Hi, next job: a walking plush robot puppy, a curly apricot poodle for children from three up, used indoors. We'd sell it through one big toy chain. They sit down with us every year and open with the returns list, so a dog that dies because a child held on to it is what we can least afford. Plan on 200,000 a year.

Switched on, it should run by itself: walk, sit down, yap with a nodding head and a wagging tail, get up and walk on, over and over. The whole routine has to fit into 10 seconds, so that someone in the aisle sees all of it. On a smooth floor I want at least 25 mm/s. It stands about 160 mm tall, and the chain's window box leaves 210 mm for its length and 150 mm for its width. Keep it under 250 g with the cells in. It runs on 3 V from ordinary AA cells, and nobody should get at those without a screwdriver.

Children will grab the legs, the head or the tail while it's running. When they let go it has to carry on as before, with nothing to repair or reset. It also has to survive falls of 850 mm onto a hard floor, and the eyes and the nose must each take a 90 N pull without coming off. How you make it, and who makes the pieces, is up to you.

---

**1. What the routine and the child ask of the works**

I design for 196 g with cells, or 1.9 N. At the 250 g limit, a fall of 850 mm brings 0.25 × 9.81 × 0.85 = 2.1 J. The harder case is a hand: it loads the gears from their slow end, where torque is highest.

**2. One motor, and a cam for a memory**

Separate motors for legs, sitting and head would add two cans of 17 g each, with their gears and a controller. The routine never changes, so one 130-size motor and a moulded cam can hold it. There is no circuit board and no sensor.

**3. A stride rate from small wheels**

The motor runs at 4,800 rpm. Stages of 10:30, 10:35 and 10:40 teeth give 42:1, so the cranks turn at 114 rpm, or 1.9 strides a second. Two stages would need wheels of about 65 teeth, 33 mm across at module 0.5. With three, the largest is 21 mm.

At 65% efficiency the crank gets 0.6 × 42 × 0.65 = 16 mN m rated, and 49 at stall. Lifting the whole dog on a 3 mm throw takes 1.9 × 3 = 6 mN m; with friction I estimate 10.

**4. Legs that lift and swing from one pin**

Each front leg hangs on a crank pin, and a slot in its top slides on a fixed post 15 mm above the crank's axis. That gives lift and swing without a second crank. The foot sweeps about 3 + 45 × 3/15 = 12 mm each way. A side link carries the motion to the hind leg. The left and right cranks stand 180° apart, clocked by a 3 mm hexagon shaft.

**5. Walking or barking, never both**

With legs and head always in gear, the dog would walk while sitting. So one gear slides 4.6 mm along its axle, from the leg gear to the action gear. Between 2.0 and 2.6 mm of travel it drives neither. A light spring holds it on the leg side, and the cam's face pushes it across for 135° of each turn. The cam turns once in 16 strides, 8.4 s: ten for walking and six for barks.

**6. Sitting on straight legs**

A knee would need a joint and a drive inside the sleeve. Instead the cam's lobe swings two arms by 15°, which draw the hind legs up about 19 mm, guided by posts at the hips. Over the 70 mm between the leg axes, that tips the trunk by some 15°.

A tension spring raises the dog again: 5 N at 24 mm is 120 mN m, against about 65 from half the weight, 67 mm behind the shaft. The cam pushes its lever one way only, so a hand that presses the rump down stretches the spring and does not load the cam.

**7. A bark made by the nod**

A loudspeaker would need a board. Here a link draws the head down about 17°, which squeezes a bellows by 8 mm. At a mean radius of 8.75 mm, that moves 1.9 mL through a reed. The action gear has 164° of free play on its clutch, so past the dead centre the crank flies ahead and the head snaps up. The shaft's other end wags the tail through a wire rod.

The bark's peak is about 3.6 N at 3.6 mm, or 13 mN m. While the dog sinks, cam drag and lobe add an estimated 10. The sum of 23 exceeds the rated 16 for a moment but stays below the stall torque, so the motor slows briefly.

**8. Something gives before a tooth does**

Each output gear drives its shaft through two springy pawls, 2.2 mm wide, meant to slip at 27 mN m: above every working load and below stall. A third clutch sits before the cam, for a hand that keeps the hind legs down. Its pawls are 3.3 mm wide, so they slip at 1.5 times as much, 40 mN m. Relying on the fuse alone would leave the gears unprotected.

**9. Three layers beside a narrow box**

The gearbox is 34 mm wide. Cranks, legs and links lie outside it in that order. Cranks and arms run in the walls on their own 6.4 mm hubs, so the walls take a knock and not the 3 mm shafts. Covers with 0.95 mm walls keep the coat out of the links.

**10. Cells low and to the rear**

Two AA cells lie side by side in the belly, where they balance the large head. Lips let a cell's pip reach the plus plate and keep a flat end off it. The door swings on pins and is held by a captive M2 screw. Three leads join cells, fuse, switch and motor, and none crosses a moving joint.

**11. A coat that holds its face**

The curly cloth is sewn round the works and glued at skull, paws and belly. Eyes and nose have 3.5 mm stems through barbed washers, with hot-staked ends. At 90 N a stem carries 90/9.6 = 9.4 MPa.

**How the pieces are made**

- Gearbox, door, head shells, neck, legs, eyes and nose: injection-moulded ABS. Walls are mostly 1 to 2 mm, with about 1° of draft on the main faces.
- Gears: moulded acetal and nylon, arranged so that every mesh pairs one with the other.
- Clutches, cranks, arms and links: moulded acetal, for spring and low friction.
- Covers, contact holder and tail rocker: moulded polypropylene. The tail's thin blade bends away under a hand.
- Bellows: blow-moulded LDPE with a 0.3 mm wall, since a core could not leave the folds.
- Shafts: C45 hexagon wire, sawn, tumbled and plated; one length serves all three.
- Tail rod: bent stainless wire. Springs: coiled. Contacts: stamped and plated steel.
- Coat: fabric panels shaped over pads; the flat belly panel is die-cut.
- Bought: motor, capacitor, slide switch, resettable fuse, reed, cells, four 2 × 36 mm axles, screws, the door's nut and filling.

**Assembly and service**

1. Build the motor, the three shafts, the bellows and the contacts as small groups.
2. Lay down the right gearbox half with its axles, right-hand cranks and arm, switch and door.
3. Load the gears and groups from above. Each shaft presses into its crank or arm, which holds it upright.
4. Grease, close the left half with four screws, and press on the left-hand cranks and arm.
5. Hook in the crouch spring; fit legs, links and tail rod, then eleven pivot screws.
6. Fit covers and head shells, put in the cells, shut the door and run one cycle.
7. Pull on, sew and glue the coat. Afterwards only the cells can be changed without opening a seam.

**Check against the brief**

- Routine within 10 s: met, 8.4 s at 4,800 rpm. Below about 4,000 rpm, on tired cells, it is missed. Can the chain change the cells of its display dogs before that?
- At least 25 mm/s: to be tested. Front and hind feet sweep different lengths and must slip; I expect 30 to 60 mm/s.
- About 160 mm tall: met, with the skull's top at 124 + 35 = 159 mm, plus up to 1.5 mm of cloth and curls.
- Box of 210 × 150 mm: met, at under 190 mm long and about 130 mm over the ears.
- Under 250 g: expected, not yet shown. Volumes times densities suggest about 222 g, above my design mass of 196 g, to be weighed. The crouch spring's 120 mN m would then face 73.
- 3 V from AA cells, behind a screw: met.
- Carries on after being held: missed if a child bends a leg hard sideways, or if a held leg trips the fuse, as shown below. Otherwise to be tested, with the slip torques of all three clutches.
- Falls of 850 mm: to be tested.
- 90 N on eyes and nose: the stems bear it, at 9.4 MPa where ABS takes about 40, and their staked heads shear only at 330 N; the cloth's grip is to be tested.
- 200,000 a year: the mouldings suit it. Shaping the coat over pads is slower than cutting flat panels, and is the step to watch: 18 panels a dog make 3.6 million a year, and the number of pads for that has yet to be worked out.
- Children from three up: open until the finished dog passes the toy-safety tests, in Europe EN 71 and EN 62115.

Three weak spots remain. A front leg is only 2 mm thick beside its slot. With the crank down, a side pull of 70 N on the paw leaves 70 × 45 × 3/18 = 525 N mm at 3 mm below the post, where the two sides of the slot have a section modulus of 3.7 × 2²/6 = 2.5 mm³: 210 MPa, about five times what ABS bears. The ribs stiffen the shank but end below the slot. So the front leg must be 6 mm thick, besides its ribs, from its boot to its top: that leaves 525/(3.7 × 6²/6) = 24 MPa beside the slot and 70 × 45/((22.8 − 4.7) × 6²/6) = 29 MPa across the eye, where the 2 mm leg would break too; ABS bears both. The side links, covers and coat must move outward for it. With the crank up, the same pull draws at it with 70 × 57/12 = 333 N. Whether its press fit on the shaft holds that once the acetal has relaxed is to be worked out and tested; if not, a screw into the shaft must keep it on. A hind leg gets 70 × 45 = 3,150 N mm at its hip post, where plate and ribs have a section modulus of about 35 mm³: 90 MPa. They must grow to at least 110 mm³, which leaves 29 MPa. And the fuse holds 0.3 A, which is also the running current, so it may trip early in a warm room. A held leg draws more still, since its clutch slips only at 27 mN m against the rated 16, and a tripped fuse may stay open until the dog is switched off. It needs a higher hold current, to be chosen by measuring in a warm room with the clutches slipping. Such fuses trip surely only at twice that current, and a stalled motor draws just 0.7 A, so a test in the coat must show that the motor doesn't overheat even if the fuse stays closed.

I have drawn none of these changes yet: the model that follows still has the 2 mm front leg, the weak hind leg and the 0.3 A fuse, and I hold back its release for all three.

design.py (build123d, millimetres) builds the pieces and their assembly, and ends with product, the parts list, where each made piece names the folder of its shop programs. Its other words: bodies: what moves as one, the first standing still; joins: how the copies of a body hold; joints: a tree, each at 0 in the pose drawn; holds_by: the pair that keeps a setting, or hand, or load; stops: copies that meet at the end of a range; loops: pins that close a linkage; couples: gears, screws, belts and cables; followers: pushed along until they touch; springs: their two ends; cables: drawn only; order: each copy with the way it comes from, and how far; show: about six seconds of the product at work; comes_out: pulls right out; along: threaded on before the wire is fixed; pushed: stays until it is moved on; slings: cloth or cord fast to two bodies; bends: pressed aside as the other moves; yearly: how many are made in a year; spec: the ratings, loads, sizes and flows of such a product; turn: leaves its place by turning; aside: pushed off its place meanwhile; drives: what moves each axis; balances: it walks, flies, swims or balances. Part 1 of 3:

FILE: design.py
import functools
import math
from bisect import bisect
from itertools import accumulate
from typing import NamedTuple

from build123d import *

# The nose points to -x and the dog's right side to +y. Flat points are (x, z), as seen from its left side.


def sin(degrees):
    return math.sin(math.radians(degrees))


def cos(degrees):
    return math.cos(math.radians(degrees))


def toward(start, length, degrees):
    return Vector(start) + Vector(cos(degrees), sin(degrees)) * length


def bearing(start, end):
    return math.degrees(math.atan2(end.Y - start.Y, end.X - start.X))


def aim(turn, rise):
    """The direction that lies so many degrees to the right of the nose, and so many above it."""
    return (-cos(turn) * cos(rise), sin(turn) * cos(rise), sin(rise))


# ---------------------------------------------------------------- Sizes of the fur
CLOTH = 0.7
CURL_HEIGHT, CURL_PITCH, BACKING_CURL = 1.2, 7, 0.75
BLEND, LAND_EDGE, MESH = 3, 7, 1.65  # how softly lumps run together, and curls into a seat; the step between lofted points
CURL_FADE = 4.5
BELLY_Z, COLLAR_Z, NAPE_Z, NAPE_TILT, TAIL_HEM_Z = 33, 104, 91, 15, 93
FRONT_TRACK, REAR_TRACK, FORELEG_NOTCH, HIND_LEG_NOTCH = 48, 52, (-20, 25), 28
MUZZLE_WAD, MUZZLE_WAD_AT, TAIL_WAD, TAIL_WAD_AT = (13.7, 24.5), (-86, 0, 104), (21.2, 17), (56, 0, 118)  # radius and half length
EYE_AT, EYE_TURN, EYE_RISE, EYE_D, EYE_H = (-80, 22.5, 119), 36, 8, 13.5, 6
NOSE_AT, NOSE_RISE, NOSE_W, NOSE_DEPTH = (-98.5, 0, 114), 18, 11.5, 5.5
EAR_AT, EAR_FLARE, EAR_SEAT_AT = (-53, 49, 114), 21, (-52, 36.5, 128)


class Pattern(NamedTuple):
    """A stuffed shape that is sewn from two panels, with the seam at y = 0."""
    lumps: tuple  # (centre, half sizes, fullness); a fullness of 2 is an ellipsoid
    hem: tuple | None = None  # the middle of an opening below
    collar: tuple | None = None  # and of one above
    tilt: float = 0  # the openings rise so many degrees toward the rear
    flats: tuple = ()  # where it is pressed flat: (point, normal)
    lands: tuple = ()  # seats for the eyes and the nose: (middle, normal, radius)
    sole: bool = False  # it stands on a sole that rolls on the floor
    reversible: bool = False  # alike front and rear, so that one panel serves for both sides


SOLE_R = 70
EAR_SEAT = (EAR_SEAT_AT, aim(90, EAR_FLARE))
BODY = Pattern((((-1, 0, 65), (58, 33, 34), 3),  # barrel
                ((-47, 0, 67), (28, 31, 28), 2.5),  # chest
                ((-8, 0, 41), (48, 22, 26), 3.3),  # belly
                ((-47, 0, 92), (27, 29, 24), 2.7),  # neck
                ((-31, 17, 40), (20, 22, 32), 2.5),  # shoulder
                ((34, 15, 36), (23, 27, 46), 2.5),  # haunch
                ((40, 0, 76), (22, 24, 22), 2.6)),  # rump
               hem=(-4, 0, BELLY_Z), collar=(-46, 0, COLLAR_Z))
HEAD = Pattern((((-52, 0, 124), (35, 43, 35), 2.4),  # skull
                ((-51, 0, 98), (33, 35, 18), 2.6),  # cheeks
                ((-81, 0, 106), (20, 26, 17), 2.7),  # muzzle
                ((-86, 0, 124), (8, 12, 9), 2.2)),  # bridge
               hem=(-52, 0, NAPE_Z), tilt=NAPE_TILT, flats=(EAR_SEAT,),
               lands=((EYE_AT, aim(EYE_TURN, EYE_RISE), 6), (NOSE_AT, aim(0, NOSE_RISE), 5.5)))
EAR = Pattern((((0, 0, -7), (25, 7, 28), 2.5), ((0, 0, 13), (23, 6, 24), 2.4)), reversible=True)
FRONT_LUMPS = (((4, 0, 22), (18, 12, 42), 2.5), ((-1, 0, 8), (18, 14, 14), 2.5))  # shin, paw
REAR_LUMPS = (((0, 0, 21), (21, 15, 32), 2.6), ((0, 0, 5), (15, 11, 12), 2.6))
FRONT_OUTER, FRONT_INNER, FRONT_INNER_LIFTED = (Pattern(FRONT_LUMPS, collar=(4, 0, top), sole=True) for top in (38, 32.2, 26.2))
REAR_OUTER = Pattern(REAR_LUMPS, collar=(0, 0, 39), sole=True, reversible=True)
REAR_INNER = REAR_OUTER._replace(collar=(0, 0, 30.6), flats=(((0, 6, 31), aim(90, 25)),))  # drawn in to the gusset's edge, clear of the door
TAIL = Pattern((((56, 0, 118), (23, 22, 18), 2.2),  # pom-pom
                ((63, 0, 110), (17, 18, 12), 2.2),
                ((52, 0, 97), (14, 15, 18), 2.3)),  # stalk
               hem=(52, 0, TAIL_HEM_Z), tilt=-26)

# ---------------------------------------------------------------- Sizes of the works
DRAFT, RIB_DRAFT, PIN_DRAFT, SHUT_OFF, WALL = 1, 0.6, 0.7, 4, 1.2
PLAY, LEAD_IN = 0.2, 0.3  # end play of wheels, links and legs; chamfer of holes and shafts
AXLE_D, AXLE_L, RUN_D, PRESS_D, SEAT_D = 2, 36, 2.15, 1.94, 2.05
HEX, HEX_SOCKET, SHAFT_L = 3, 2.94, 40.4  # across flats; the hexagon clocks every crank, arm and hub
JOURNAL_D, JOURNAL_W, BEARING_D, BEARING_BOSS_D, COLLAR_D = 6.4, 13.4, 6.55, 9, 8.4  # cranks and arms run in the walls on their own hubs
SCREW_L, PILOT_D, CLEAR_D, BOSS_D = 9.5, 1.7, 2.4, 4.6  # tapping screws 2.2 for the shells
PIN_D, EYE_BORE, EYE_R, SHOULDER_D = 4.5, 4.7, 4.2, 7  # pivots of legs and links
PIVOT_SCREW_L, PIVOT_PILOT_D = 5, 1.8  # washer-head screws 2.3

# Gears: 10:30, 10:35 and 10:40 give 42:1 to either crank; three times 10:40 turn the cam once in 16 strides.
MODULE, PRESSURE_ANGLE, PROFILE_SHIFT, THINNING = 0.5, 20, 0.3, 0.04
PINION_ADDENDUM, WHEEL_ADDENDUM = 0.9, 1.15  # in modules; the long tips keep a tooth in mesh when the bores' play is taken up
PINION_TEETH, CROWN_TEETH, SLIDER_TEETH, WHEEL_TEETH = 10, 30, 35, 40
SLIDER_CENTRES, WHEEL_CENTRES = (MODULE * (PINION_TEETH + teeth) / 2 + 0.1 for teeth in (SLIDER_TEETH, WHEEL_TEETH))
LEG_AXIS = Vector(-35, 48)
SLIDER_AXIS = toward(LEG_AXIS, WHEEL_CENTRES, 105)
CROWN_AXIS = toward(SLIDER_AXIS, SLIDER_CENTRES, 0)
ACTION_AXIS = toward(SLIDER_AXIS, WHEEL_CENTRES, 148)
CAM_AXIS = toward(SLIDER_AXIS, WHEEL_CENTRES, 72)
IDLER_AXIS = toward(CAM_AXIS, WHEEL_CENTRES, 18)
CROUCH_CENTRES, CROUCH_BEARING = 14.2, 95
CROUCH_AXIS, NECK_AXIS, HIP = toward(CAM_AXIS, CROUCH_CENTRES, CROUCH_BEARING), Vector(-27, 98), Vector(35, 45)
THIN_FACE, WIDE_FACE, CAM_WHEEL_FACE, HUB_D, HUB_L, THIN_HUB_D, SHANK_D, CUP_D = 2, 2.4, 3, 5.6, 8, 3.9, 6.25, 18.2
PINION_L, PINION_FROM_CROWN, LONG_PINION_L = 5, 5, 7.2
CROWN_Y, CROWN_DISC, CROWN_L, CROWN_RING = -4.5, 1.25, 9.5, (7.05, 8)  # each *_Y is where a wheel's left face lies
SLIDER_Y, SLIDER_ENDS, SLIDER_TRAVEL, SLIDER_RING, SLIDER_RING_H = 2.7, (-9.7, 8.9), 4.6, (5.7, 7.2), 3.3  # between 2 and 2.6 of its travel neither crank is in mesh
SLIDER_WAIST, SLIDER_PIN_TIP = sum(SLIDER_ENDS) / 2, 1.4  # only the tips of the bore's pins are drafted
REDUCTION_Y, REDUCTION_L, IDLER_Y = -6.9, 7.2, -1.9
OUTPUT_W = 9.6  # the inner faces of the leg gear, on the right, and of the action gear, on the left
PAWL_R, PAWL_SPAN, PAWL_W, PAWL_TIP_R, NOTCH_R, NOTCHES, LUG_AT = (5.5, 6.9), 110, 2.2, 7.9, 7.3, 16, 15  # two pawls slip at 27 mN m
IDLER_PAWL_W, IDLER_HUB_L = 3.3, 6  # the idler's pawls slip at 40 mN m, which gives the cam 145
GATE_R, GATE_GROOVE_W, GATE_GROOVE_DEPTH = 4, 1.8, 0.4  # a groove in the idler's cup clears the gate on its clutch
CAM_Y, CAM_FACE_H, CAM_RIM_L = SLIDER_Y + THIN_FACE + SLIDER_RING_H + PLAY, SLIDER_TRAVEL + PLAY, 3.9
CAM_END = CAM_Y + CAM_RIM_L + CAM_WHEEL_FACE + PLAY
CAM_RING, RAMP_AT, RAMP_SLOPE = (5.5, 6.8), 43.5, 37  # the face cam; the middle of each ramp lies so many degrees from its top
CAM_R, NOSE_R, NOSE_ARM = 6.9, 2, 8.8  # the rim cam's base circle, and the crouch lever
CROUCH_SWING, CROUCH_STOP, CAM_TIMING = 15, 16, (90, 135, 180, 225)  # degrees of the cam: sinks, sits, rises, stands
LEGS_REST = (CAM_TIMING[0], CAM_TIMING[-1])  # the sliding gear then drives head and tail


class Coil(NamedTuple):
    wire: float
    outer: float
    coils: int
    free: float
    fitted: float


# Gearbox halves
HALF_W = 17
INNER_W, CROUCH_BOSS_W = HALF_W - WALL, CAM_END + 0.3
FRONT_X, REAR_X, SEAT_Z, ROOF_Z, TOWER_X, MOTOR_ROOF_Z, RUMP_Z = -61.5, 45, 82.5, 92, (-40.5, -9.5), 70.5, 55.5
BOX = ((-52.4, BELLY_Z), (REAR_X, BELLY_Z), (REAR_X, RUMP_Z), (32, RUMP_Z), (24.5, MOTOR_ROOF_Z), (TOWER_X[1], MOTOR_ROOF_Z), (TOWER_X[1], SEAT_Z), (-15, ROOF_Z),
       (TOWER_X[0], ROOF_Z), (TOWER_X[0], SEAT_Z), (FRONT_X, SEAT_Z), (FRONT_X, 58))
BOX_SCREWS, BOX_PINS, EAR_T = ((-64, 77), (-61.2, 49), (47.5, 48), (-7, 78)), ((-63.5, 62), (17, 72.5)), 3
COVER_SCREW, COVER_PEG, COVER_BOSS_W = Vector(-18, 67.5), Vector(-57, 58), 25.3
SHIFT_SEAT_W = 15.2
NECK_LUG, NECK_PIN_D, NECK_RIB, NOD_STOP, HEELS_X = (5.2, 8.2), 4, (1.5, 4.5), 17.5, ((-39.5, -37), (-18.7, -16.2))  # where the neck's heels land on the roof
NECK_WINDOW, LEAD_RIB_Z = ((-37, 101), (-31, 104), (-31.5, 115), (-43, 115), (-37, 109)), 43.3
MOTOR_X, MOTOR_D, MOTOR_FLATS, MOTOR_L, MOTOR_RIBS = -13, 20, 15, 25, (-9, 6)  # a 130 can
MOTOR_VENTS = ((-6, 4, 53, 67), (9, 22, 53, 64))
SWITCH_X, SWITCH_Z, SWITCH_SIZE, SWITCH_PITCH, SWITCH_TRAVEL, KNOB_W = -47.8, 34.4, (6.7, 12.7, 6.4), 4.7, 2.2, 3
BAY_X, BAY_Z, CELL_Y, CELL_Z, CELL_D, CELL_L = (-20, 35.9), (34.6, 49.6), 7.4, 42.2, 14.3, 50.3  # two AA cells (IEC LR6)
CELL_X, CELL_RIB_W = (sum(BAY_X) - CELL_L) / 2, CELL_Y + CELL_D / 2 + PLAY
STRIP, CONTACT_W, CONTACT_H, CONTACT_R, CONTACT_Z, TAB_W, TAB_H, SOLDER_HOLE_D = 0.3, 12, 12.8, 0.5, 36.6, 3, 4.5, 1.2
CONTACT_SLOT, CONTACT_LIP, LIP_FROM = 0.65, 1.3, 10.5  # a cell's pip passes between the lips; its flat end cannot
CONTACT_X = (BAY_X[0] + 0.05, BAY_X[1] - PLAY)
HOLDER_T, HOLDER_W, HOLDER_LIP_H, PIP_WAY, LEDGE_Z = 1.25, 15.6, 1.5, 6.4, 35.6  # the holder gives the plus and the minus plate a pocket each
HOLDER_LIP = 1.1  # the plus plate lies less deep behind it than the shortest pip of IEC LR6 is long
DOOR_X, DOOR_Z, DOOR_T, DOOR_W, DOOR_SCREW_X, NUT_Z = -28.6, 32.6, 1.8, 31, -24.9, 36.8
DOOR_RIBS = ((-14.5, 4.5), (0, 5.3), (14.5, 4.5))  # place and height
HINGE, HINGE_PIN_D, HINGE_LUG_D, HINGE_LUG = Vector(40.8, 32), 3, 5.8, (14.2, 17.9)
HATCH_X, DOOR_CHEEK_R = DOOR_X - 0.7, DOOR_Z + DOOR_T - HINGE.Y
SHIFT_SPRING = Coil(0.2, 3.2, 7, 11, SHIFT_SEAT_W + SLIDER_Y + SLIDER_ENDS[0])  # 0.24 N in walking, 0.64 N on the cam
CELL_SPRING = Coil(0.4, 4.8, 3, 8.5, CONTACT_X[1] - CONTACT_X[0] - 2 * STRIP - CELL_L)  # 2.8 to 4.1 N on cells of 49.2 to 50.5
FUSE_SIZE, FUSE_PITCH, FUSE_LEAD_D, FUSE_LEADS = (7.4, 3, 7.4), 5.1, 0.6, (4.9, 7.4)
FUSE_X = CONTACT_X[0] - FUSE_LEADS[1]

# Cranks, legs and links lie in three layers outside the gearbox.
CRANK_W, CRANK_T, PLATE = HALF_W + 2 * PLAY, 3.8, 2
LEG_W = CRANK_W + CRANK_T + PLAY
LINK_W = LEG_W + PLATE + PLAY
JOURNAL_L, SOCKET_FLOOR, NECK_POST_FLOOR = CRANK_W - JOURNAL_W, SHAFT_L / 2 - CRANK_W, 3.2 - LEG_W
LEG_THROW, ACTION_THROW, GUIDE_RISE, LEG_L, SHANK_W, BOOT_L, BOOT_H, BOOT_HOLE_D = 3, 4, 15, 45, 8.4, 22, 18, 8
KNEE_W, KNEE_SPAN = 22.8, (-6, 4.5)  # a front leg is widest at its eye, where it is bent most
LEG_RIB_W, INNER_RIB_H, OUTER_RIB_H, INNER_RIB_FOOT, OUTER_RIB_TOP = 2, 4.1, 4.6, -10.5, -7  # the outer ribs end below the side link
SHANK_EDGE = ((SHANK_W / 2, BOOT_H - LEG_L - 1), *((KNEE_W / 2, z) for z in KNEE_SPAN), (SHANK_W / 2, GUIDE_RISE))
HIP_SLOT, HIP_SLOT_LEAN, TRACK_W = (-1.2, 25.2), 27, 11.4  # a hind leg slides up its hip post to sit; the lean lets its paw roll instead of skid
HIP_PAD, LEG_TOP = (28.5, 41.5, 35.5, 54.3), Vector(-3, GUIDE_RISE)
ARM_ANGLE, ARM_SLOT, ARM_T, ARM_DEPTHS, ARM_END_W, ARM_STOPS, STOP_D = -20.3, (56.2, 76), 3.4, (4.4, 3), 8.3, (21, 17), 3
SPRING_LUG, SPRING_LUG_D, SPRING_LUG_T = Vector(27, -3.9), 4.6, 1.4
SPRING_EYE, SPRING_PEG, PEG_W = CROUCH_AXIS + SPRING_LUG.rotate(Axis.Z, ARM_ANGLE), Vector(-11.6, 38.5), 2.6
SPRING_Y, SPRING_FOOT = CRANK_W + CRANK_T - SPRING_LUG_T / 2, SPRING_PEG + Vector(0, PEG_W / 2)
PEG_LIP_W = SPRING_Y + 1  # a lip keeps the spring's hook on its peg
FREE_INSIDE_HOOKS, HOOK_REACH, INITIAL_TENSION = 22.5, 4.1, 1  # the hooks reach round the peg and into the arm's eye, so much further than the spring is drawn
CROUCH_SPRING = Coil(0.5, 4.6, 30, FREE_INSIDE_HOOKS - HOOK_REACH, round((SPRING_EYE - SPRING_FOOT).length - 1.6, 1))
GUIDE = LEG_AXIS + Vector(0, GUIDE_RISE)
CRANK_PINS = {side: LEG_AXIS + Vector(0, side * LEG_THROW) for side in (-1, 1)}  # left down, right up
SIDE_LINK_L = 68.2
HEAD_PIN, SKULL_SCREWS = Vector(-54, 116), ((-65, 122), (-33, 122))
ACTION_TURN = bearing(ACTION_AXIS, HEAD_PIN)  # the head is up, and its crank at the dead centre
HEAD_CRANK_PIN, TAIL_CRANK_PIN = (toward(ACTION_AXIS, way * ACTION_THROW, ACTION_TURN) for way in (1, -1))
SKULL_AT, SKULL_R, SKULL_W, SKULL_CUT_Z, SHELL = Vector(-49, 126), 28.5, 37.5, 116.5, 1
SKULL_OPENING = Plane((0, SKULL_CUT_Z - SKULL_AT.Y, 0), z_dir=(0, cos(3), -sin(3)))
BELLOWS_X, BELLOWS_H, BELLOWS_R, BELLOWS_FOLDS, BELLOWS_WALL, BELLOWS_NECK = -53, 25.3, (6.5, 11), 5, 0.3, (10, 6.5)  # 0.35 N/mm
FOLD_H, BELLOWS_BEAD_R, CAP_R, CAP_H, PAD_T, PAD_W = 1.3, 5.8, 5.2, 1.8, 1.5, 16
REED_L, REED_PLUG_L = 5, 4
REED_Z = SEAT_Z - BELLOWS_NECK[1] - REED_L
BARK_SEAT_Z = REED_Z + REED_L + REED_PLUG_L
BARK_SPRING = Coil(0.5, 8.4, 12, 37, SEAT_Z + BELLOWS_H - BELLOWS_WALL - BARK_SEAT_Z)  # 1 N with the head up, 1.9 N with it down
TAIL_AXIS, TAIL_LEAN, TAIL_ARM, TAIL_HUB, TAIL_PIN_D, TAIL_LUG, TAIL_TIP = Vector(38, 72), 30, 14.2, 4, 2.6, 3, (38.5, 30.5)
BLADE_T, BLADE_KNOB_D = 1.3, 5.6
ROD_D, ROD_EYE_R, ROD_EYE_WRAP, ROD_BEND_R, ROD_RISER, ROD_CREST, ROD_HOOK, ROD_TOE = 1.2, 3, 290, 1.5, 14.5, ((9, 86.3), (18, 86.3)), 2.6, 4
ROD_Y = LEG_W + PLATE / 2 + 0.35
COVER_X, COVER_Z, COVER_W, COVER_EDGE_R, COVER_RUMP_R, COVER_T = (-69, 54), (46.5, 95.5), 29.4, 17, 27, 0.95
TAIL_NOTCH, TAIL_NOTCH_W, HEEL_NOTCH, HEEL_NOTCH_W = (37, 60, 76, COVER_Z[1]), 7, (-25, -14, ROOF_Z, COVER_Z[1] + 1), 5.2
TAIL_HOLE_AT, TAIL_HOLE_LEAN, TAIL_HOLE_D = (50, 0, 97), 20, 16
STEM_D, WASHER_D, WASHER_H, STAKE_D, STAKE_H = 3.5, 12.5, 3, 5.4, 1.2
SQUEEZE, BARBS, BARB_R, BARB_H = 0.2, 10, 5.1, 0.45  # the washer pinches the cloth on the rim of the eye or nose, and its barbs bite into it
STEM_L = CLOTH - SQUEEZE + WASHER_H


# ---------------------------------------------------------------- Features that many pieces share
ORIGIN, ON_FLOOR = (0, 0), (Align.CENTER, Align.CENTER, Align.MIN)


def post(at, d, start, end, draft=0, mode=Mode.ADD):
    """A round boss, pin or hole along Z; it is d across at start, and narrows toward end by the draft."""
    across = {start: d, end: d - 2 * abs(end - start) * math.tan(math.radians(draft))}
    low, high = sorted(across)
    with Locations(Vector(at) + Vector(0, 0, low)):
        if draft:
            Cone(across[low] / 2, across[high] / 2, high - low, align=ON_FLOOR, mode=mode)
        else:
            Cylinder(d / 2, high - low, align=ON_FLOOR, mode=mode)


def bore(at, d, start, end, draft=0):
    post(at, d, start, end, draft, Mode.SUBTRACT)


def lead_in(at, d, mouth, way):
    """A chamfer at a hole's mouth; way is where the hole runs."""
    bore(at, d + 2 * LEAD_IN, mouth, mouth + way * (LEAD_IN + 0.05), 45)


def hex_socket(mouth, floor):
    """A press seat for the hexagon shaft, with a corner on X."""
    with BuildSketch(mode=Mode.PRIVATE) as seat:
        RegularPolygon(HEX_SOCKET / 2, 6, major_radius=False)
    slab(seat.face(), mouth, floor, mode=Mode.SUBTRACT)
    bore(ORIGIN, HEX + 3 * LEAD_IN, mouth, mouth + math.copysign(2 * LEAD_IN, floor - mouth), 45)


def outline(points, radius=0):
    with BuildSketch() as sketch:
        Polygon(*points, align=None)
        if radius:
            fillet(sketch.vertices(), radius)
    return sketch.face()


def box(x0, x1, y0, y1, radius=0):
    return outline(((x0, y0), (x1, y0), (x1, y1), (x0, y1)), radius)


def oval(start, end, width):
    with BuildSketch(mode=Mode.PRIVATE) as slot:
        SlotCenterPoint((Vector(start) + Vector(end)) / 2, end, width)
    return slot.face()


def slab(face, start, end, draft=0, mode=Mode.ADD):
    """An outline raised from start to end along Z; it narrows on the way by the draft."""
    way = Vector(0, 0, math.copysign(1, end - start))
    face = face.translate((0, 0, start))
    extrude(face if face.normal_at().dot(way) > 0 else -face, abs(end - start), dir=way, taper=draft, mode=mode)


def flank(teeth, radius):
    """Half the angle that a tooth covers at that radius. Pinions are shifted outward, wheels inward."""
    pitch_r, alpha = MODULE * teeth / 2, math.radians(PRESSURE_ANGLE)
    shift = PROFILE_SHIFT if teeth == PINION_TEETH else -PROFILE_SHIFT
    thick = MODULE * (math.pi / 2 + 2 * shift * math.tan(alpha)) - THINNING
    roll = math.acos(min(1, pitch_r * math.cos(alpha) / radius))
    return math.degrees(thick / 2 / pitch_r + math.tan(alpha) - alpha - math.tan(roll) + roll)


@functools.cache
def toothing(teeth):
    """The outline of an involute spur gear, with a tooth on +X."""
    middle = MODULE * (teeth / 2 + (PROFILE_SHIFT if teeth == PINION_TEETH else -PROFILE_SHIFT))
    root, tip = middle - 1.25 * MODULE, middle + MODULE * (PINION_ADDENDUM if teeth == PINION_TEETH else WHEEL_ADDENDUM)
    base, pitch = max(MODULE * teeth / 2 * cos(PRESSURE_ANGLE), root + 0.1), 360 / teeth
    with BuildSketch() as gear:
        with BuildLine():
            for angle in (k * pitch for k in range(teeth)):
                rise, fall = ([toward((0, 0), r, angle + side * flank(teeth, max(r, base))) for r in (root, base, (base + tip) / 2, tip)] for side in (-1, 1))
                for points in (rise, fall):
                    Line(*points[:2])
                    ThreePointArc(*points[1:])
                Line(rise[-1], fall[-1])
                Line(fall[0], toward((0, 0), root, angle + pitch - flank(teeth, base)))
        make_face()
    return gear.face()


# ---------------------------------------------------------------- Fur panels
def outside(pattern, x, y, z, curls=0):
    """How far a point lies outside the stuffed shape, with curls of that height."""
    x, y, weight = math.hypot(x, 1) if pattern.reversible else x, math.hypot(y, 1), 0
    for (cx, cy, cz), (a, b, c), n in pattern.lumps:
        size = (abs((x - cx) / a) ** n + abs((y - cy) / b) ** n + abs((z - cz) / c) ** n) ** (1 / n)
        weight += math.exp(-math.hypot(x - cx, y - cy, z - cz) * (1 - 1 / size) / BLEND)
    gap = -BLEND * math.log(weight) - (curls and curls * curl(x, y, z))
    sole = [math.hypot(x, z - SOLE_R) - SOLE_R + CLOTH / 2] if pattern.sole else []
    for height in sole + [sum((p - m) * n for p, m, n in zip((x, y, z), point, normal)) for point, normal in pattern.flats]:
        gap = max(gap, height) + max(4 - abs(gap - height), 0) ** 2 / 16
    for middle, normal, radius in pattern.lands:
        height = sum((p - m) * n for p, m, n in zip((x, y, z), middle, normal))
        share = min(max((radius + LAND_EDGE - math.dist((x, y, z), middle)) / LAND_EDGE, 0), 1)
        gap += (height - gap) * share * share * (3 - 2 * share)
    return gap


def curl(x, y, z, waves=11):
    """Height of the curls, from -1 to 1: waves of one pitch that run every way."""
    height = 0
    for k in range(waves):
        up = (k + 0.5) / waves
        across = math.sqrt(1 - up * up) * (x * math.cos(2.4 * k) + y * math.sin(2.4 * k))
        height += math.sin((across + 0.9 * up * z) * math.tau / CURL_PITCH + 1.3 * k * k)
    return math.tanh(height / 3.4)


def slope(pattern, point, curls=0, step=0.8):
    ahead, behind = ([outside(pattern, *(p + way * step * (i == k) for i, p in enumerate(point)), curls) for k in range(3)] for way in (1, -1))
    return Vector(*(a - b for a, b in zip(ahead, behind))).normalized()


def evenly(line, count):
    """Points at even steps along a line of points."""
    run = [0, *accumulate(math.dist(a, b) + 1e-9 for a, b in zip(line, line[1:]))]
    spots = [(min(bisect(run, s := run[-1] * k / (count - 1)), len(line) - 1), s) for k in range(count)]
    return [tuple(a + (b - a) * (s - run[i - 1]) / (run[i] - run[i - 1]) for a, b in zip(line[i - 1], line[i])) for i, s in spots]


def settled(pattern, point):
    """The nearest point on the stuffed shape."""
    return tuple(Vector(point) - slope(pattern, point) * outside(pattern, *point))


@functools.cache
def net(pattern, count=51):
    """An even net of points on the +y half of a stuffed shape. Its rows run from seam to seam; at a closed end they shrink to a point."""
    centre, reach, _ = pattern.lumps[0]
    rows = []
    for level in (2 * k / (count - 1) - 1 for k in range(count)):
        opening = pattern.collar if level > 0 else pattern.hem
        x, _, z = (c + (o - c) * abs(level) for c, o in zip(centre, opening or centre))
        rise = 0 if opening else 90 * level
        rows.append([])
        for turn in (180 * k / (count - 1) for k in range(count)):
            way = Vector(*(r * w for r, w in zip(reach, aim(turn, rise)))).rotate(Axis.Y, -pattern.tilt)
            near, far = 0, 2.2
            for _ in range(15):
                point = tuple(p + w * (near + far) / 2 for p, w in zip((x, 0, z), way))
                near, far = ((near + far) / 2, far) if outside(pattern, *point) < 0 else (near, (near + far) / 2)
            rows[-1].append(point)
    for _ in range(8):
        rows = [evenly(row, count) for row in zip(*(evenly(column, count) for column in zip(*rows)))]
        for i, j in [(i, j) for i in range(1, count - 1) for j in range(1, count - 1)]:
            rows[i][j] = tuple(sum(c) / 4 for c in zip(rows[i - 1][j], rows[i + 1][j], rows[i][j - 1], rows[i][j + 1]))
        rows[1:-1] = [[settled(pattern, point) for point in row] for row in rows[1:-1]]
    for _ in range(2):
        longest = max(sum(map(math.dist, row, row[1:])) for row in rows)
        rows = list(zip(*(evenly(row, round(longest / MESH)) for row in rows)))
    return rows


@functools.cache
def pile(pattern):
    """At each point of the net: the point, its step onto the shape, the curl that rises there, and the curl's normal. Curls die out at both ends."""
    def tuft(point, *ends):
        height = CURL_HEIGHT * min(1, min(math.dist(point, end) for end in ends) / CURL_FADE) ** 2
        normal, plain = slope(pattern, point), outside(pattern, *point)
        return Vector(point), normal * -plain, normal * (plain - outside(pattern, *point, height)), slope(pattern, point, height * BACKING_CURL)
    rows = net(pattern)
    return [[tuft(*points) for points in zip(row, rows[0], rows[-1])] for row in rows]


def cloth_face(pattern, curls, offset, allowance=0):
    """A face of the cloth, so far from its middle and with that share of the curls. Its hems are cut flat, so far beyond the pattern's."""
    up = Vector(-sin(pattern.tilt), 0, cos(pattern.tilt))

    def lifted(point, step, rise, normal):
        shift = step + rise * curls + normal * offset
        at_hem = max([0, *(1 - abs(up.dot(point - Vector(end))) / CURL_FADE for end in (pattern.hem, pattern.collar) if end)])
        upward = up - normal * up.dot(normal)
        return point + shift - upward * (at_hem ** 2 * up.dot(shift) / max(up.dot(upward), 0.1))

    def run_out(inner, end):
        """Close, straight rows, which keep the loft from flaring at its end."""
        if (end[0] - end[-1]).length > 0.01:
            end = [b + (b - a) * (allowance / abs(up.dot(b - a))) for a, b in zip(inner, end)]
        return [[a + (b - a) * (k / 8) for a, b in zip(inner, end)] for k in range(1, 9)]

    def section(row):
        if (row[0] - row[-1]).length < 0.01:
            return Vertex(row[0])
        return Wire([Edge.make_spline(row, [row[1] - row[0], row[-1] - row[-2]], parameters=list(range(len(row))), scale=False)])
    first, *rows, last = [[lifted(*tuft) for tuft in row] for row in pile(pattern)]
    return Shell.make_loft([section(row) for row in (*reversed(run_out(rows[0], first)), *rows, *run_out(rows[-1], last))]).face()


@functools.cache
def panel(pattern):
    """The panel of fur cloth on the +y side."""
    face, backing = cloth_face(pattern, 1, CLOTH / 2), cloth_face(pattern, BACKING_CURL, -CLOTH / 2)
    rims = [Face.make_surface_from_curves(a, b) for a, b in zip(face.edges(), backing.edges()) if a.length > 0.01]
    return Solid(Shell([face, backing, *rims])).fix()


def fur(pattern, side=1, holes=()):
    """A panel on the right or, mirrored, on the left. Holes: (middle, direction, diameter)."""
    with BuildPart() as cloth:
        add(panel(pattern))
        for middle, way, d in holes:
            with Locations(Plane(middle, z_dir=way)):
                Cylinder(d / 2, d + 4, mode=Mode.SUBTRACT)
        if side < 0:
            mirror(about=Plane.XZ, mode=Mode.REPLACE)
    return cloth.part


BODY_HOLES = ((TAIL_HOLE_AT, aim(180, 90 - TAIL_HOLE_LEAN), TAIL_HOLE_D),)
HEAD_HOLES = tuple((middle, normal, STEM_D + 0.1) for middle, normal, _ in HEAD.lands)


def make_body_fur_left():
    return fur(BODY, -1, BODY_HOLES)


def make_body_fur_right():
    return fur(BODY, 1, BODY_HOLES)


def make_head_fur_left():
    return fur(HEAD, -1, HEAD_HOLES)


def make_head_fur_right():
    return fur(HEAD, 1, HEAD_HOLES)


def make_tail_fur_left():
    return fur(TAIL, -1)


def make_tail_fur_right():
    return fur(TAIL)


def make_ear_fur():
    return fur(EAR)


def make_left_foreleg_fur_outer():
    return fur(FRONT_OUTER, -1)


def make_left_foreleg_fur_inner():
    return fur(FRONT_INNER)


def make_right_foreleg_fur_outer():
    return fur(FRONT_OUTER)


def make_right_foreleg_fur_inner():
    return fur(FRONT_INNER_LIFTED, -1)


def make_hind_leg_fur_outer():
    return fur(REAR_OUTER)


def make_hind_leg_fur_inner():
    return fur(REAR_INNER)


def belly_outlines():
    """The gusset's rim, which follows the body's hem and is notched for the legs, and its cut-outs for the door and the switch."""
    web, (fore, aft) = HALF_W + 2.3, (LEG_AXIS.X + reach for reach in FORELEG_NOTCH)
    hem = [settled(BODY, p)[:2] for p in evenly(net(BODY)[0], 45)]
    front, rear = [p for p in hem if p[0] < LEG_AXIS.X and p[1] < web], [p for p in hem if p[0] > aft]
    waist, rump = [p for p in rear if p[0] < HIP.X - HIND_LEG_NOTCH], [p for p in rear if p[0] > HIP.X and p[1] < LEG_W - 0.3]
    right = [*front, (front[-1][0] + 3, web), (aft - 2, web), *waist, (waist[-1][0] + 2, LEG_W - 0.3), (rump[0][0] - 2, LEG_W - 0.3), *rump]
    hatch = [(HATCH_X - 0.2, INNER_W + 0.3), (HINGE.X - 6, INNER_W + 0.3), (HINGE.X - 3.5, HINGE_LUG[1] + PLAY), (REAR_X - 0.4, HINGE_LUG[1] + PLAY)]
    slots = [(SWITCH_X - 3, SWITCH_X + 3, -4.5, 4.5)]
    holes = [[*hatch, *((x, -y) for x, y in reversed(hatch))], *([(x0, y0), (x1, y0), (x1, y1), (x0, y1)] for x0, x1, y0, y1 in slots)]
    return [*right, *((x, -y) for x, y in right[-2:0:-1])], holes


def make_belly_fur():
    rim, holes = belly_outlines()
    with BuildPart() as gusset:
        slab(outline(rim), 0, CLOTH)
        for hole in holes:
            slab(outline(hole, 1), 0, CLOTH, mode=Mode.SUBTRACT)
    return gusset.part


# ---------------------------------------------------------------- Gear train
def make_motor_pinion():
    with BuildPart() as pinion:
        slab(toothing(PINION_TEETH), 0, PINION_L)
        bore(ORIGIN, PRESS_D, 0, PINION_L)
        lead_in(ORIGIN, PRESS_D, 0, 1)
        lead_in(ORIGIN, PRESS_D, PINION_L, -1)
    return pinion.part


def crown_tooth(radius):
    """The section of a face tooth at that radius: the rack that the pinion rolls on there."""
    rolling = radius * PINION_TEETH / CROWN_TEETH
    lean = math.tan(math.acos(MODULE * PINION_TEETH / 2 * cos(PRESSURE_ANGLE) / (rolling + 0.02)))
    half = rolling * math.radians(180 / PINION_TEETH - flank(PINION_TEETH, rolling)) - 0.06
    root, tip = ((half + (-CROWN_Y - z - rolling) * lean, z) for z in (CROWN_DISC, CROWN_DISC + 2 * MODULE))
    return Plane.YZ.offset(math.sqrt(radius ** 2 - root[0] ** 2)) * outline(((-root[0], root[1]), root, tip, (-tip[0], tip[1])))


def make_crown_gear():
    with BuildPart() as tooth:
        loft([crown_tooth(r) for r in (CROWN_RING[0], CROWN_RING[1] - 0.05)], ruled=True)
    with BuildPart() as crown:
        post(ORIGIN, 2 * CROWN_RING[1], 0, CROWN_DISC)
        with PolarLocations(0, CROWN_TEETH, 180 / CROWN_TEETH):
            add(tooth.part)
        post(ORIGIN, SHANK_D, CROWN_L - LONG_PINION_L, CROWN_DISC, -RIB_DRAFT)
        slab(toothing(PINION_TEETH), CROWN_L - LONG_PINION_L, CROWN_L)
        bore(ORIGIN, RUN_D, 0, CROWN_L)
    return crown.part


def make_sliding_gear():
    """A wheel with a pinion on each side: one meshes with the leg gear, or the other with the action gear."""
    hub = SLIDER_ENDS[0] + LONG_PINION_L
    with BuildPart() as gear:
        slab(toothing(SLIDER_TEETH), 0, THIN_FACE)
        post(ORIGIN, SHANK_D, hub, 0, -RIB_DRAFT)
        for root, end in zip((hub, THIN_FACE), SLIDER_ENDS):
            with BuildPart() as pinion:
                slab(toothing(PINION_TEETH), root, end)
                post(ORIGIN, 5.4, end, root, -45, Mode.INTERSECT)  # eases the teeth into mesh
        with BuildPart() as ring:  # the face cam bears on it, but not in walking
            post(ORIGIN, 2 * SLIDER_RING[1], THIN_FACE, THIN_FACE + SLIDER_RING_H, DRAFT)
            bore(ORIGIN, 2 * SLIDER_RING[0], THIN_FACE + SLIDER_RING_H, THIN_FACE, DRAFT)
        for way, end in zip((-1, 1), SLIDER_ENDS):  # two pins meet in the middle
            bore(ORIGIN, RUN_D, root := SLIDER_WAIST + way * SLIDER_PIN_TIP, end)
            bore(ORIGIN, RUN_D, root, SLIDER_WAIST, DRAFT)
    return gear.part


def make_reduction_gear():
    with BuildPart() as gear:
        slab(toothing(WHEEL_TEETH), 0, THIN_FACE)
        slab(toothing(PINION_TEETH), THIN_FACE, REDUCTION_L)
        bore(ORIGIN, RUN_D, 0, REDUCTION_L)
    return gear.part


def wedge(tip_r, base_r, land):
    """A tooth on X with flanks of 45 degrees."""
    half = land / 2 + abs(tip_r - base_r)
    return outline(((base_r, -half), (tip_r, -land / 2), (tip_r, land / 2), (base_r, half)))


def pawls(side, width):
    """Two curved pawls, which a gear drags along. Under overload they bend inward, and the gear runs on."""
    (inner, outer), root = PAWL_R, side * PAWL_SPAN
    first, last = root + side * 10, -side * 11
    with BuildSketch() as pawl:
        with BuildLine():
            arcs = [ThreePointArc(*(toward(ORIGIN, r, angle) for angle in (first, (first + last) / 2, last))) for r in PAWL_R]
            for at in (0, 1):
                Line(arcs[0] @ at, arcs[1] @ at)
        make_face()
        add(outline([toward(ORIGIN, r, root + lean) for r, lean in ((2.4, -25), (inner + 0.5, -10), (inner + 0.5, 10), (2.4, 25))]))
        add(wedge(PAWL_TIP_R, outer - 0.15, 0.3))
    for turn in (0, 180):
        slab(pawl.face().rotate(Axis.Z, turn), 0, width)


def notches(floor, rim):
    """The seats of the pawls' tips, round the inside of a cup."""
    for k in range(NOTCHES):
        slab(wedge(PAWL_TIP_R + 0.1, NOTCH_R - 0.2, 0.2).rotate(Axis.Z, 360 * k / NOTCHES), floor, rim, mode=Mode.SUBTRACT)


def clutch(side):
    """A hub with pawls, for a crank's shaft."""
    end = JOURNAL_W - OUTPUT_W
    with BuildPart() as hub:
        pawls(side, PAWL_W)
        post(ORIGIN, HUB_D, 0, end)
        post(ORIGIN, HUB_D, 0, end - HUB_L, DRAFT)
        hex_socket(end - HUB_L, end)
    return hub.part


def make_leg_clutch():
    return clutch(1)


def make_action_clutch():
    return clutch(-1)


def output_gear(phase, cup_r):
    """A cup that runs on its clutch's hub, round the pawls."""
    back = JOURNAL_W - PLAY - OUTPUT_W
    slab(toothing(WHEEL_TEETH).rotate(Axis.Z, phase), 0, WIDE_FACE)
    post(ORIGIN, CUP_D, WIDE_FACE, back)
    bore(ORIGIN, 2 * cup_r, 0, WIDE_FACE)
    bore(ORIGIN, HUB_D + 0.15, 0, back)


def make_leg_gear():
    with BuildPart() as gear:
        output_gear(LEG_TURN - LEG_GEAR_TURN, NOTCH_R)
        notches(0, WIDE_FACE)
    return gear.part


def make_action_gear():
    """Its two lugs push the pawls, and leave them 164 degrees of free play: past the dead centre the crank flies ahead, and the bellows snaps open."""
    with BuildPart() as gear:
        output_gear(ACTION_GEAR_TURN - ACTION_TURN, PAWL_TIP_R + PLAY)
        for turn in (0, 180):
            slab(wedge(NOTCH_R, PAWL_TIP_R + 2 * PLAY, 0.6).rotate(Axis.Z, turn - LUG_AT), 0, WIDE_FACE)
    return gear.part


def make_idler_gear():
    """A cup round the pawls of the idler clutch. Its hub runs on the axle, inside the clutch's shank."""
    rim = WALL + IDLER_PAWL_W
    with BuildPart() as gear:
        slab(toothing(WHEEL_TEETH), 0, THIN_FACE)
        post(ORIGIN, CUP_D, THIN_FACE, rim)
        bore(ORIGIN, 2 * NOTCH_R, WALL, rim)
        notches(WALL, rim)
        bore(ORIGIN, 2 * GATE_R + GATE_GROOVE_W, WALL - GATE_GROOVE_DEPTH, WALL)
        post(ORIGIN, 2 * GATE_R - GATE_GROOVE_W, WALL - GATE_GROOVE_DEPTH, WALL)
        post(ORIGIN, THIN_HUB_D, WALL, IDLER_HUB_L)
        bore(ORIGIN, RUN_D, 0, IDLER_HUB_L)
    return gear.part


def make_idler_clutch():
    """The pinion that turns the sequence cam. Its pawls slip while a hand keeps the hind legs from being drawn up."""
    length, socket = CAM_END - IDLER_Y - WALL, IDLER_HUB_L - WALL + PLAY
    with BuildPart() as pinion:
        pawls(-1, IDLER_PAWL_W)
        post(ORIGIN, SHANK_D, length - LONG_PINION_L, 0, -DRAFT)
        slab(toothing(PINION_TEETH), length - LONG_PINION_L, length)
        bore(ORIGIN, RUN_D, length - LONG_PINION_L, length)
        bore(ORIGIN, RUN_D, length - LONG_PINION_L, socket, -DRAFT)
        bore(ORIGIN, THIN_HUB_D + 2 * PLAY, socket, 0, -DRAFT)
    return pinion.part


def within(turned, start, end):
    """How many degrees of that stretch the cam has passed."""
    return min(max(turned, start), end) - start


def crouch_angle(turned):
    sinks, sits, rises, stands = CAM_TIMING
    return CROUCH_SWING * (within(turned, sinks, sits) / (sits - sinks) - within(turned, rises, stands) / (stands - rises))


def lever_nose(crouched=0):
    """From the crouch shaft to the middle of the lever's nose."""
    corner = math.degrees(math.acos((CROUCH_CENTRES ** 2 + NOSE_ARM ** 2 - (CAM_R + NOSE_R) ** 2) / (2 * CROUCH_CENTRES * NOSE_ARM)))
    return toward(ORIGIN, NOSE_ARM, CROUCH_BEARING + 180 + corner + crouched)


def make_sequence_cam():
    """Its face shifts the sliding gear, and the lobe on its rim lifts the crouch lever, which pulls the hind legs up."""
    def nose_path(turned):
        return (CROUCH_AXIS + lever_nose(crouch_angle(turned)) - CAM_AXIS).rotate(Axis.Z, -turned)
    top_at, run = bearing(CAM_AXIS, SLIDER_AXIS) - sum(LEGS_REST) / 2, CAM_FACE_H / math.tan(math.radians(RAMP_SLOPE))
    back, front = -CAM_RIM_L - CAM_WHEEL_FACE, CAM_Y - REDUCTION_Y - REDUCTION_L - PLAY
    with BuildSketch() as rim:
        with BuildLine():
            for start, end in zip(CAM_TIMING, (*CAM_TIMING[1:], CAM_TIMING[0] + 360)):
                ThreePointArc(*(nose_path(turned % 360) for turned in (start, (start + end) / 2, end)))
        make_face()
        offset(amount=-NOSE_R)
    with BuildPart() as cam:
        slab(toothing(WHEEL_TEETH).rotate(Axis.Z, CAM_GEAR_TURN), back, -CAM_RIM_L)
        slab(rim.face(), -CAM_RIM_L, 0, RIB_DRAFT)
        bore(ORIGIN, 2 * CAM_RING[0], back, -1.5, DRAFT)
        with BuildPart() as ramps:
            post(ORIGIN, 2 * CAM_RING[1], 0, CAM_FACE_H, DRAFT)
            bore(ORIGIN, 2 * CAM_RING[0], CAM_FACE_H, 0, DRAFT)
            for way in (-1, 1):
                with BuildSketch(Plane.XZ.rotated((0, 0, top_at + way * (RAMP_AT - 90)))):
                    Polygon((-run / 2, 0), (CAM_R, 0), (CAM_R, CAM_FACE_H), (run / 2, CAM_FACE_H), align=None)
                extrude(amount=CAM_R, both=True, mode=Mode.INTERSECT)
        for face, end in ((0, front), (-1.5, CAM_Y - CAM_END)):
            post(ORIGIN, BOSS_D, end, face, -DRAFT)
        bore(ORIGIN, RUN_D, CAM_Y - CAM_END, front)
    return cam.part


def make_hex_shaft():
    with BuildPart() as shaft:
        with BuildSketch():
            RegularPolygon(HEX / 2, 6, major_radius=False)
        extrude(amount=SHAFT_L / 2, both=True)
    return shaft.part


def spring(coil):
    """The room that a coil spring takes as fitted."""
    with BuildPart() as tube:
        post(ORIGIN, coil.outer, 0, coil.fitted)
        bore(ORIGIN, coil.outer - 2 * coil.wire, 0, coil.fitted)
    return tube.part


def make_shift_spring():
    return spring(SHIFT_SPRING)


def make_bark_spring():
    return spring(BARK_SPRING)


def make_crouch_spring():
    return spring(CROUCH_SPRING)


def make_cell_spring():
    return spring(CELL_SPRING)


# ---------------------------------------------------------------- Cranks, links and legs
def pivot_pin(at, start, end, depth):
    """A pin that a leg or link turns on, with the pilot of the screw that keeps it there."""
    way = math.copysign(1, end - start)
    post(at, PIN_D, start, end)
    bore(at, PIVOT_PILOT_D, end, end - way * depth)


def journal(collar):
    """A hub that runs in the gearbox's wall, and is pressed on until the shaft meets the floor of its socket."""
    post(ORIGIN, COLLAR_D, collar, 0, RIB_DRAFT)
    post(ORIGIN, JOURNAL_D, 0, LEAD_IN - JOURNAL_L)
    post(ORIGIN, JOURNAL_D, LEAD_IN - JOURNAL_L, -JOURNAL_L, 45)
    hex_socket(-JOURNAL_L, SOCKET_FLOOR)


def crank(throw, layers):
    end = CRANK_T + PLAY + layers * (PLATE + PLAY)
    with BuildPart() as disc:
        post(ORIGIN, 2 * throw + PIN_D + 1.5, CRANK_T - PLATE, CRANK_T)
        if layers == 1:
            post((throw, 0), PIN_D, 0, CRANK_T)
        journal(CRANK_T - PLATE)
        pivot_pin((throw, 0), CRANK_T, end, PIVOT_SCREW_L + 0.5)
    return disc.part


def make_leg_crank():
    return crank(LEG_THROW, 2)


def make_action_crank():
    return crank(ACTION_THROW, 1)


def link(length):
    with BuildPart() as bar:
        with BuildSketch():
            Rectangle(length, 5.5, align=(Align.MIN, Align.CENTER))
            with Locations(ORIGIN, (length, 0)):
                Circle(EYE_R - 0.3)
                Circle(EYE_BORE / 2, mode=Mode.SUBTRACT)
        extrude(amount=PLATE)
    return bar.part


def make_side_link():
    return link(SIDE_LINK_L)


def make_head_link():
    return link((HEAD_PIN - HEAD_CRANK_PIN).length)


def boot_outline(inset=0):
    toe, ankle, top = BOOT_L / 2 - inset, SHANK_W / 2 + 1 - inset / 2, BOOT_H - LEG_L - inset
    half = ((toe, -LEG_L), (toe, top - BOOT_H / 2 + inset / 2), (ankle, top))
    with BuildSketch(mode=Mode.PRIVATE) as boot:
        Polygon(*half, *((-x, z) for x, z in reversed(half)), align=None)
        with Locations((0, SOLE_R - LEG_L)):
            Circle(SOLE_R - CLOTH - inset, mode=Mode.INTERSECT)
        fillet(boot.vertices(), 2.5 - inset)
    return boot.face()


def boot(sole_sides):
    """A flat foot, whose rim stands out to these heights and makes the sole."""
    slab(boot_outline(), -PLATE / 2, PLATE / 2)
    bore((0, BOOT_HOLE_D - LEG_L), BOOT_HOLE_D, -PLATE, PLATE)
    for side in sole_sides:
        face = math.copysign(PLATE / 2, side)
        lean = abs(side - face) * math.tan(math.radians(DRAFT))
        for insets, mode in (((0, lean), Mode.ADD), ((WALL + 2 * lean, WALL + lean), Mode.SUBTRACT)):
            loft([Pos(0, 0, z) * boot_outline(inset) for z, inset in zip((face, side), insets)], ruled=True, mode=mode)

def shank_ribs(low, high, height):
    """Ribs along both edges of a front leg between two heights, on its outer (+) or inner (-) face."""
    with BuildSketch(mode=Mode.PRIVATE) as ribs:
        Polygon(*SHANK_EDGE, *((x - LEG_RIB_W, z) for x, z in reversed(SHANK_EDGE)), align=None)
        add(box(0, KNEE_W, low, high), mode=Mode.INTERSECT)
        mirror(about=Plane.YZ)
    for rib in ribs.faces():
        slab(rib, face := math.copysign(PLATE / 2, height), face + height, RIB_DRAFT)


def make_front_leg():
    top = (0, GUIDE_RISE + LEG_THROW + PLAY)
    with BuildPart() as bone:
        boot((-6, 6))
        for face in (oval((0, BOOT_H - LEG_L), top, SHANK_W), outline((*SHANK_EDGE, *((-x, z) for x, z in reversed(SHANK_EDGE))))):
            slab(face, -PLATE / 2, PLATE / 2)
        shank_ribs(-LEG_L, OUTER_RIB_TOP, OUTER_RIB_H)
        shank_ribs(INNER_RIB_FOOT, KNEE_SPAN[1], -INNER_RIB_H)  # the crank disc turns between them
        bore(ORIGIN, EYE_BORE, -PLATE, PLATE)
        slab(oval((0, GUIDE_RISE - LEG_THROW - PLAY), top, EYE_BORE), -PLATE, PLATE, mode=Mode.SUBTRACT)  # slides on the guide boss
    return bone.part


def rear_leg(side):
    """Its slot rides on the hip post. The pin at its top takes the side link outside, and the crouch arm inside."""
    ends, face = [toward(ORIGIN, along, HIP_SLOT_LEAN - 90) for along in HIP_SLOT], PLATE / 2
    ankle, knee = Vector(-SHANK_W / 2 + 0.4, BOOT_H - LEG_L - 0.6), toward(ORIGIN, TRACK_W / 2 - LEG_RIB_W / 2, HIP_SLOT_LEAN + 200)
    hock, heel, pin_end = ends[1] - Vector(0, (TRACK_W - LEG_RIB_W) / 2), Vector(10, -35.5), face + PLATE + 2 * PLAY
    web = outline((ankle - Vector(1, 0), heel, ends[1] + Vector(4, -4), ends[1], ends[0], knee - Vector(1, 0)))
    with BuildPart() as bone:
        boot((9,))
        for plate in (oval(*ends, TRACK_W), oval(ends[0], LEG_TOP, SHANK_W), web):
            for way in (-1, 1):
                slab(plate, 0, way * face, RIB_DRAFT)
        for rib in (oval(*ends, TRACK_W), oval(ankle, knee, LEG_RIB_W), oval(hock, hock - Vector(2.8, 5.6), LEG_RIB_W)):
            slab(rib, 0, face + OUTER_RIB_H, RIB_DRAFT)
        slab(oval(*ends, TRACK_W - 2 * LEG_RIB_W), face, face + OUTER_RIB_H, -RIB_DRAFT, Mode.SUBTRACT)  # the hip screw's washer runs here
        slab(oval(*ends, EYE_BORE), -face, face, mode=Mode.SUBTRACT)
        for end in (-face - ARM_T, pin_end):
            post(LEG_TOP, PIN_D, 0, end, RIB_DRAFT)
            bore(LEG_TOP, PIVOT_PILOT_D, 0, end, -PIN_DRAFT)
        if side > 0:
            mirror(about=Plane.XY, mode=Mode.REPLACE)
    return bone.part


def make_rear_leg_left():
    return rear_leg(-1)


def make_rear_leg_right():
    return rear_leg(1)


def arm_edge(along):
    """Half the depth of a crouch arm, so far from its shaft."""
    root, tip = ARM_DEPTHS
    return (root + (tip - root) * along / ARM_SLOT[0]) / 2


def make_crouch_arm():
    """It only draws the leg up and down: a hand's load goes into the hip post. Pulled against the cam, it bends through its whole stroke."""
    ends, edge = [(along, 0) for along in ARM_SLOT], [(along, arm_edge(along)) for along in (0, ARM_SLOT[0])]
    with BuildPart() as arm:
        for face in (outline((*edge, *((x, -z) for x, z in reversed(edge)))), oval(*ends, ARM_END_W)):
            slab(face, CRANK_T, CRANK_T - ARM_T, RIB_DRAFT)
        slab(oval(*ends, EYE_BORE), CRANK_T, CRANK_T - ARM_T, -RIB_DRAFT, Mode.SUBTRACT)
        eyes = [(SPRING_LUG.X, way * SPRING_LUG.Y) for way in (-1, 1)]  # one for either side of the dog
        slab(oval(*eyes, SPRING_LUG_D), CRANK_T, CRANK_T - SPRING_LUG_T)
        for eye in eyes:
            bore(eye, 1.4, 0, CRANK_T)
        journal(CRANK_T)
    return arm.part


def make_crouch_lever():
    nose = lever_nose().rotate(Axis.Z, -ARM_ANGLE)
    across = nose.normalized().rotate(Axis.Z, 90)
    face, back = -CAM_Y - PLAY, -CAM_Y - CAM_RIM_L + LEAD_IN
    with BuildPart() as lever:
        post(nose, 2 * NOSE_R, back, face, RIB_DRAFT)
        slab(outline((across * -2.4, nose - across * 0.8, nose + across * 1.9, nose * 0.3 + across * 3.4, across * 2.6)), back, face, RIB_DRAFT)
        for end in (-JOURNAL_W, HUB_L - JOURNAL_W):
            post(ORIGIN, HUB_D + 0.6, back, end, RIB_DRAFT)
        hex_socket(HUB_L - JOURNAL_W, -JOURNAL_W)
    return lever.part


# ---------------------------------------------------------------- Neck, bark and tail
def make_neck_rocker():
    """A ribbed plate, whose pad squeezes the bellows. Pushed down or lifted by a hand, it lands on the gearbox with its front or rear heel."""
    pad_z, (fore, aft), (rib_t, rib_w) = SEAT_Z + BELLOWS_H, SKULL_SCREWS, NECK_RIB
    lip = CAP_R + PLAY
    toe, instep = (NECK_AXIS + (Vector(x, ROOF_Z) - NECK_AXIS).rotate(Axis.Z, -NOD_STOP) for x in HEELS_X[0])
    foot = ((toe.X, pad_z), toe, instep, (NECK_AXIS.X, ROOF_Z + 1.2), (HEELS_X[1][0], ROOF_Z + 0.5), *((x, ROOF_Z) for x in HEELS_X[1]), (HEELS_X[1][1], ROOF_Z + 3),
            NECK_AXIS + Vector(4.5, 2.5))
    frame = outline((*foot, (-28.5, HEAD_PIN.Y + 2.5), HEAD_PIN + Vector(2, 2.5), HEAD_PIN + Vector(2, -2.5), (toe.X - 4, pad_z + 1)))
    with BuildPart() as rocker:
        with BuildSketch():
            Polygon(*foot, (aft[0] + 3.5, aft[1] + 3), (fore[0] - 4, fore[1] + 3), (fore[0] - 4, fore[1] - 2), (BELLOWS_X - lip - WALL, pad_z), align=None)
            with Locations(*SKULL_SCREWS):
                Circle(CLEAR_D / 2, mode=Mode.SUBTRACT)
        extrude(amount=PLATE / 2, both=True)
        for side in (-1, 1):
            slab(frame, 0, side * rib_w, RIB_DRAFT)
            slab(Face(frame.outer_wire().offset_2d(-rib_t, Kind.INTERSECTION)), side * PLATE / 2, side * rib_w, -RIB_DRAFT, Mode.SUBTRACT)
            slab(box(BELLOWS_X - lip - WALL, toe.X + 1, pad_z, pad_z + PAD_T), 0, side * PAD_W / 2, RIB_DRAFT)
            for way in (-1, 1):  # lips keep the bellows' cap under the pad
                slab(box(BELLOWS_X + way * lip, BELLOWS_X + way * (lip + WALL), pad_z - CAP_H + LEAD_IN, pad_z + 1), 0, side * PAD_W / 2, RIB_DRAFT)
            post(NECK_AXIS, SHOULDER_D - 0.5, 0, side * (NECK_LUG[0] - PLAY), DRAFT)
            post(NECK_AXIS, NECK_PIN_D, side * (NECK_LUG[0] - PLAY), tip := side * (NECK_LUG[1] - PLAY - LEAD_IN))
            post(NECK_AXIS, NECK_PIN_D, tip, tip + side * LEAD_IN, 45)
            bore(NECK_AXIS, 1.8, side * NECK_LUG[1], side * PLATE / 2, DRAFT)
        slab(outline(NECK_WINDOW, 1.5), -PLATE, PLATE, mode=Mode.SUBTRACT)
        post(HEAD_PIN, SHOULDER_D, 0, PLAY - LEG_W, DRAFT)
        bore(HEAD_PIN, 4.4, 0, rib_w, -DRAFT)
        bore(HEAD_PIN, 4.4, 0, NECK_POST_FLOOR, DRAFT)
        pivot_pin(HEAD_PIN, PLAY - LEG_W, -LINK_W, PIVOT_SCREW_L + 1)
    return rocker.part


def skull(inset=0):
    """A half of the skull's dome, with a flat that the fur is glued to under the ear."""
    radius, skirt = SKULL_R - inset, 6
    seat, normal = EAR_SEAT
    with BuildPart() as dome:
        with BuildSketch(Plane.XZ):
            with BuildLine():
                crown = EllipticalCenterArc((0, 0), radius, SKULL_W - inset, start_angle=skirt, arc_size=90 - skirt)
                Polyline(crown @ 1, ORIGIN, (radius + 0.15, 0), crown @ 0)
            make_face()
        revolve(axis=Axis.Z)
        flat = Plane((seat[0] - SKULL_AT.X, seat[2] - SKULL_AT.Y, seat[1]), z_dir=(0, normal[2], normal[1]))
        split(bisect_by=flat.offset(-CLOTH / 2 - inset), keep=Keep.BOTTOM)
    return dome.part


def screw_well(at, floor, top, mode=Mode.SUBTRACT):
    post(at, BOSS_D, floor, top, -RIB_DRAFT, mode)


def well_floor(side):
    """The screws' heads bear on the left shell, and their threads grip in the right."""
    return WALL if side < 0 else SCREW_L - WALL - PLATE - 0.3


def head_shell(side):
    floor, hole = well_floor(side), CLEAR_D if side < 0 else PILOT_D
    screws = [Vector(at) - SKULL_AT for at in SKULL_SCREWS]
    with BuildPart() as shell:
        add(skull())
        add(skull(SHELL), mode=Mode.SUBTRACT)
        with BuildPart() as bosses:  # they clamp the neck rocker
            for at in screws:
                post(at, BOSS_D + 2 * SHELL, PLATE / 2 + floor - WALL, SKULL_W, -RIB_DRAFT)
                post(at, BOSS_D, PLATE / 2, PLATE / 2 + floor, -RIB_DRAFT)
            add(skull(SHELL / 2), mode=Mode.INTERSECT)
        for at in screws:
            screw_well(at, PLATE / 2 + floor, SKULL_W)
            bore(at, hole, 0, PLATE / 2 + floor)
        split(bisect_by=SKULL_OPENING)
        if side > 0:
            mirror(about=Plane.XY, mode=Mode.REPLACE)
    return shell.part


def make_head_shell_left():
    return head_shell(-1)


def make_head_shell_right():
    return head_shell(1)


def bellows_body(inset=0):
    """A bead under the gearbox's seat holds its neck, and its cap centres the spring inside."""
    (valley, crest), top = BELLOWS_R, BELLOWS_H - CAP_H
    neck, pitch = BELLOWS_NECK[0] / 2, top / BELLOWS_FOLDS
    folds = [(r, k * pitch + z) for k in range(BELLOWS_FOLDS) for r, z in (
        (valley, FOLD_H / 2), (crest, (pitch - FOLD_H) / 2), (crest, (pitch + FOLD_H) / 2), (valley, pitch - FOLD_H / 2))]
    side = [(neck, -2 * BELLOWS_NECK[1]), (neck, -3.4), (BELLOWS_BEAD_R, -2.2), (neck, -WALL - 0.1), (neck, 0), (valley, 0),
            *folds[1:-1], (valley, top), (CAP_R, top), (CAP_R, BELLOWS_H)]
    section = outline([*side, *((-r, z) for r, z in reversed(side))], 0.5)
    with BuildPart() as body:
        with BuildSketch(Plane.XZ):
            add(Face(section.outer_wire().offset_2d(-inset)) if inset else section)
            split(bisect_by=Plane.YZ)
        revolve(axis=Axis.Z)
    return body.part


def make_bellows():
    with BuildPart() as bellows:
        add(bellows_body())
        add(bellows_body(BELLOWS_WALL), mode=Mode.SUBTRACT)
        split(bisect_by=Plane.XY.offset(-BELLOWS_NECK[1]))
    return bellows.part


def tail_hook_hole(length):
    return Solid.make_cylinder(ROD_D / 2 + 0.15, length, Plane((0, -PLATE, TAIL_ARM), z_dir=(0, 1, 0)))


def tail_blade():
    tip = Vector(TAIL_TIP)
    with BuildPart(mode=Mode.PRIVATE) as blade:
        slab(outline(((0, -3), (6.5, -3), tip + Vector(1.5, -1.5), tip + Vector(-1.5, 1.5), (5, 3), (0, 3)), 1.2), -BLADE_T / 2, BLADE_T / 2)
        post(tip, BLADE_KNOB_D, -BLADE_T / 2, BLADE_T / 2)  # blunts the tip
    return blade.part
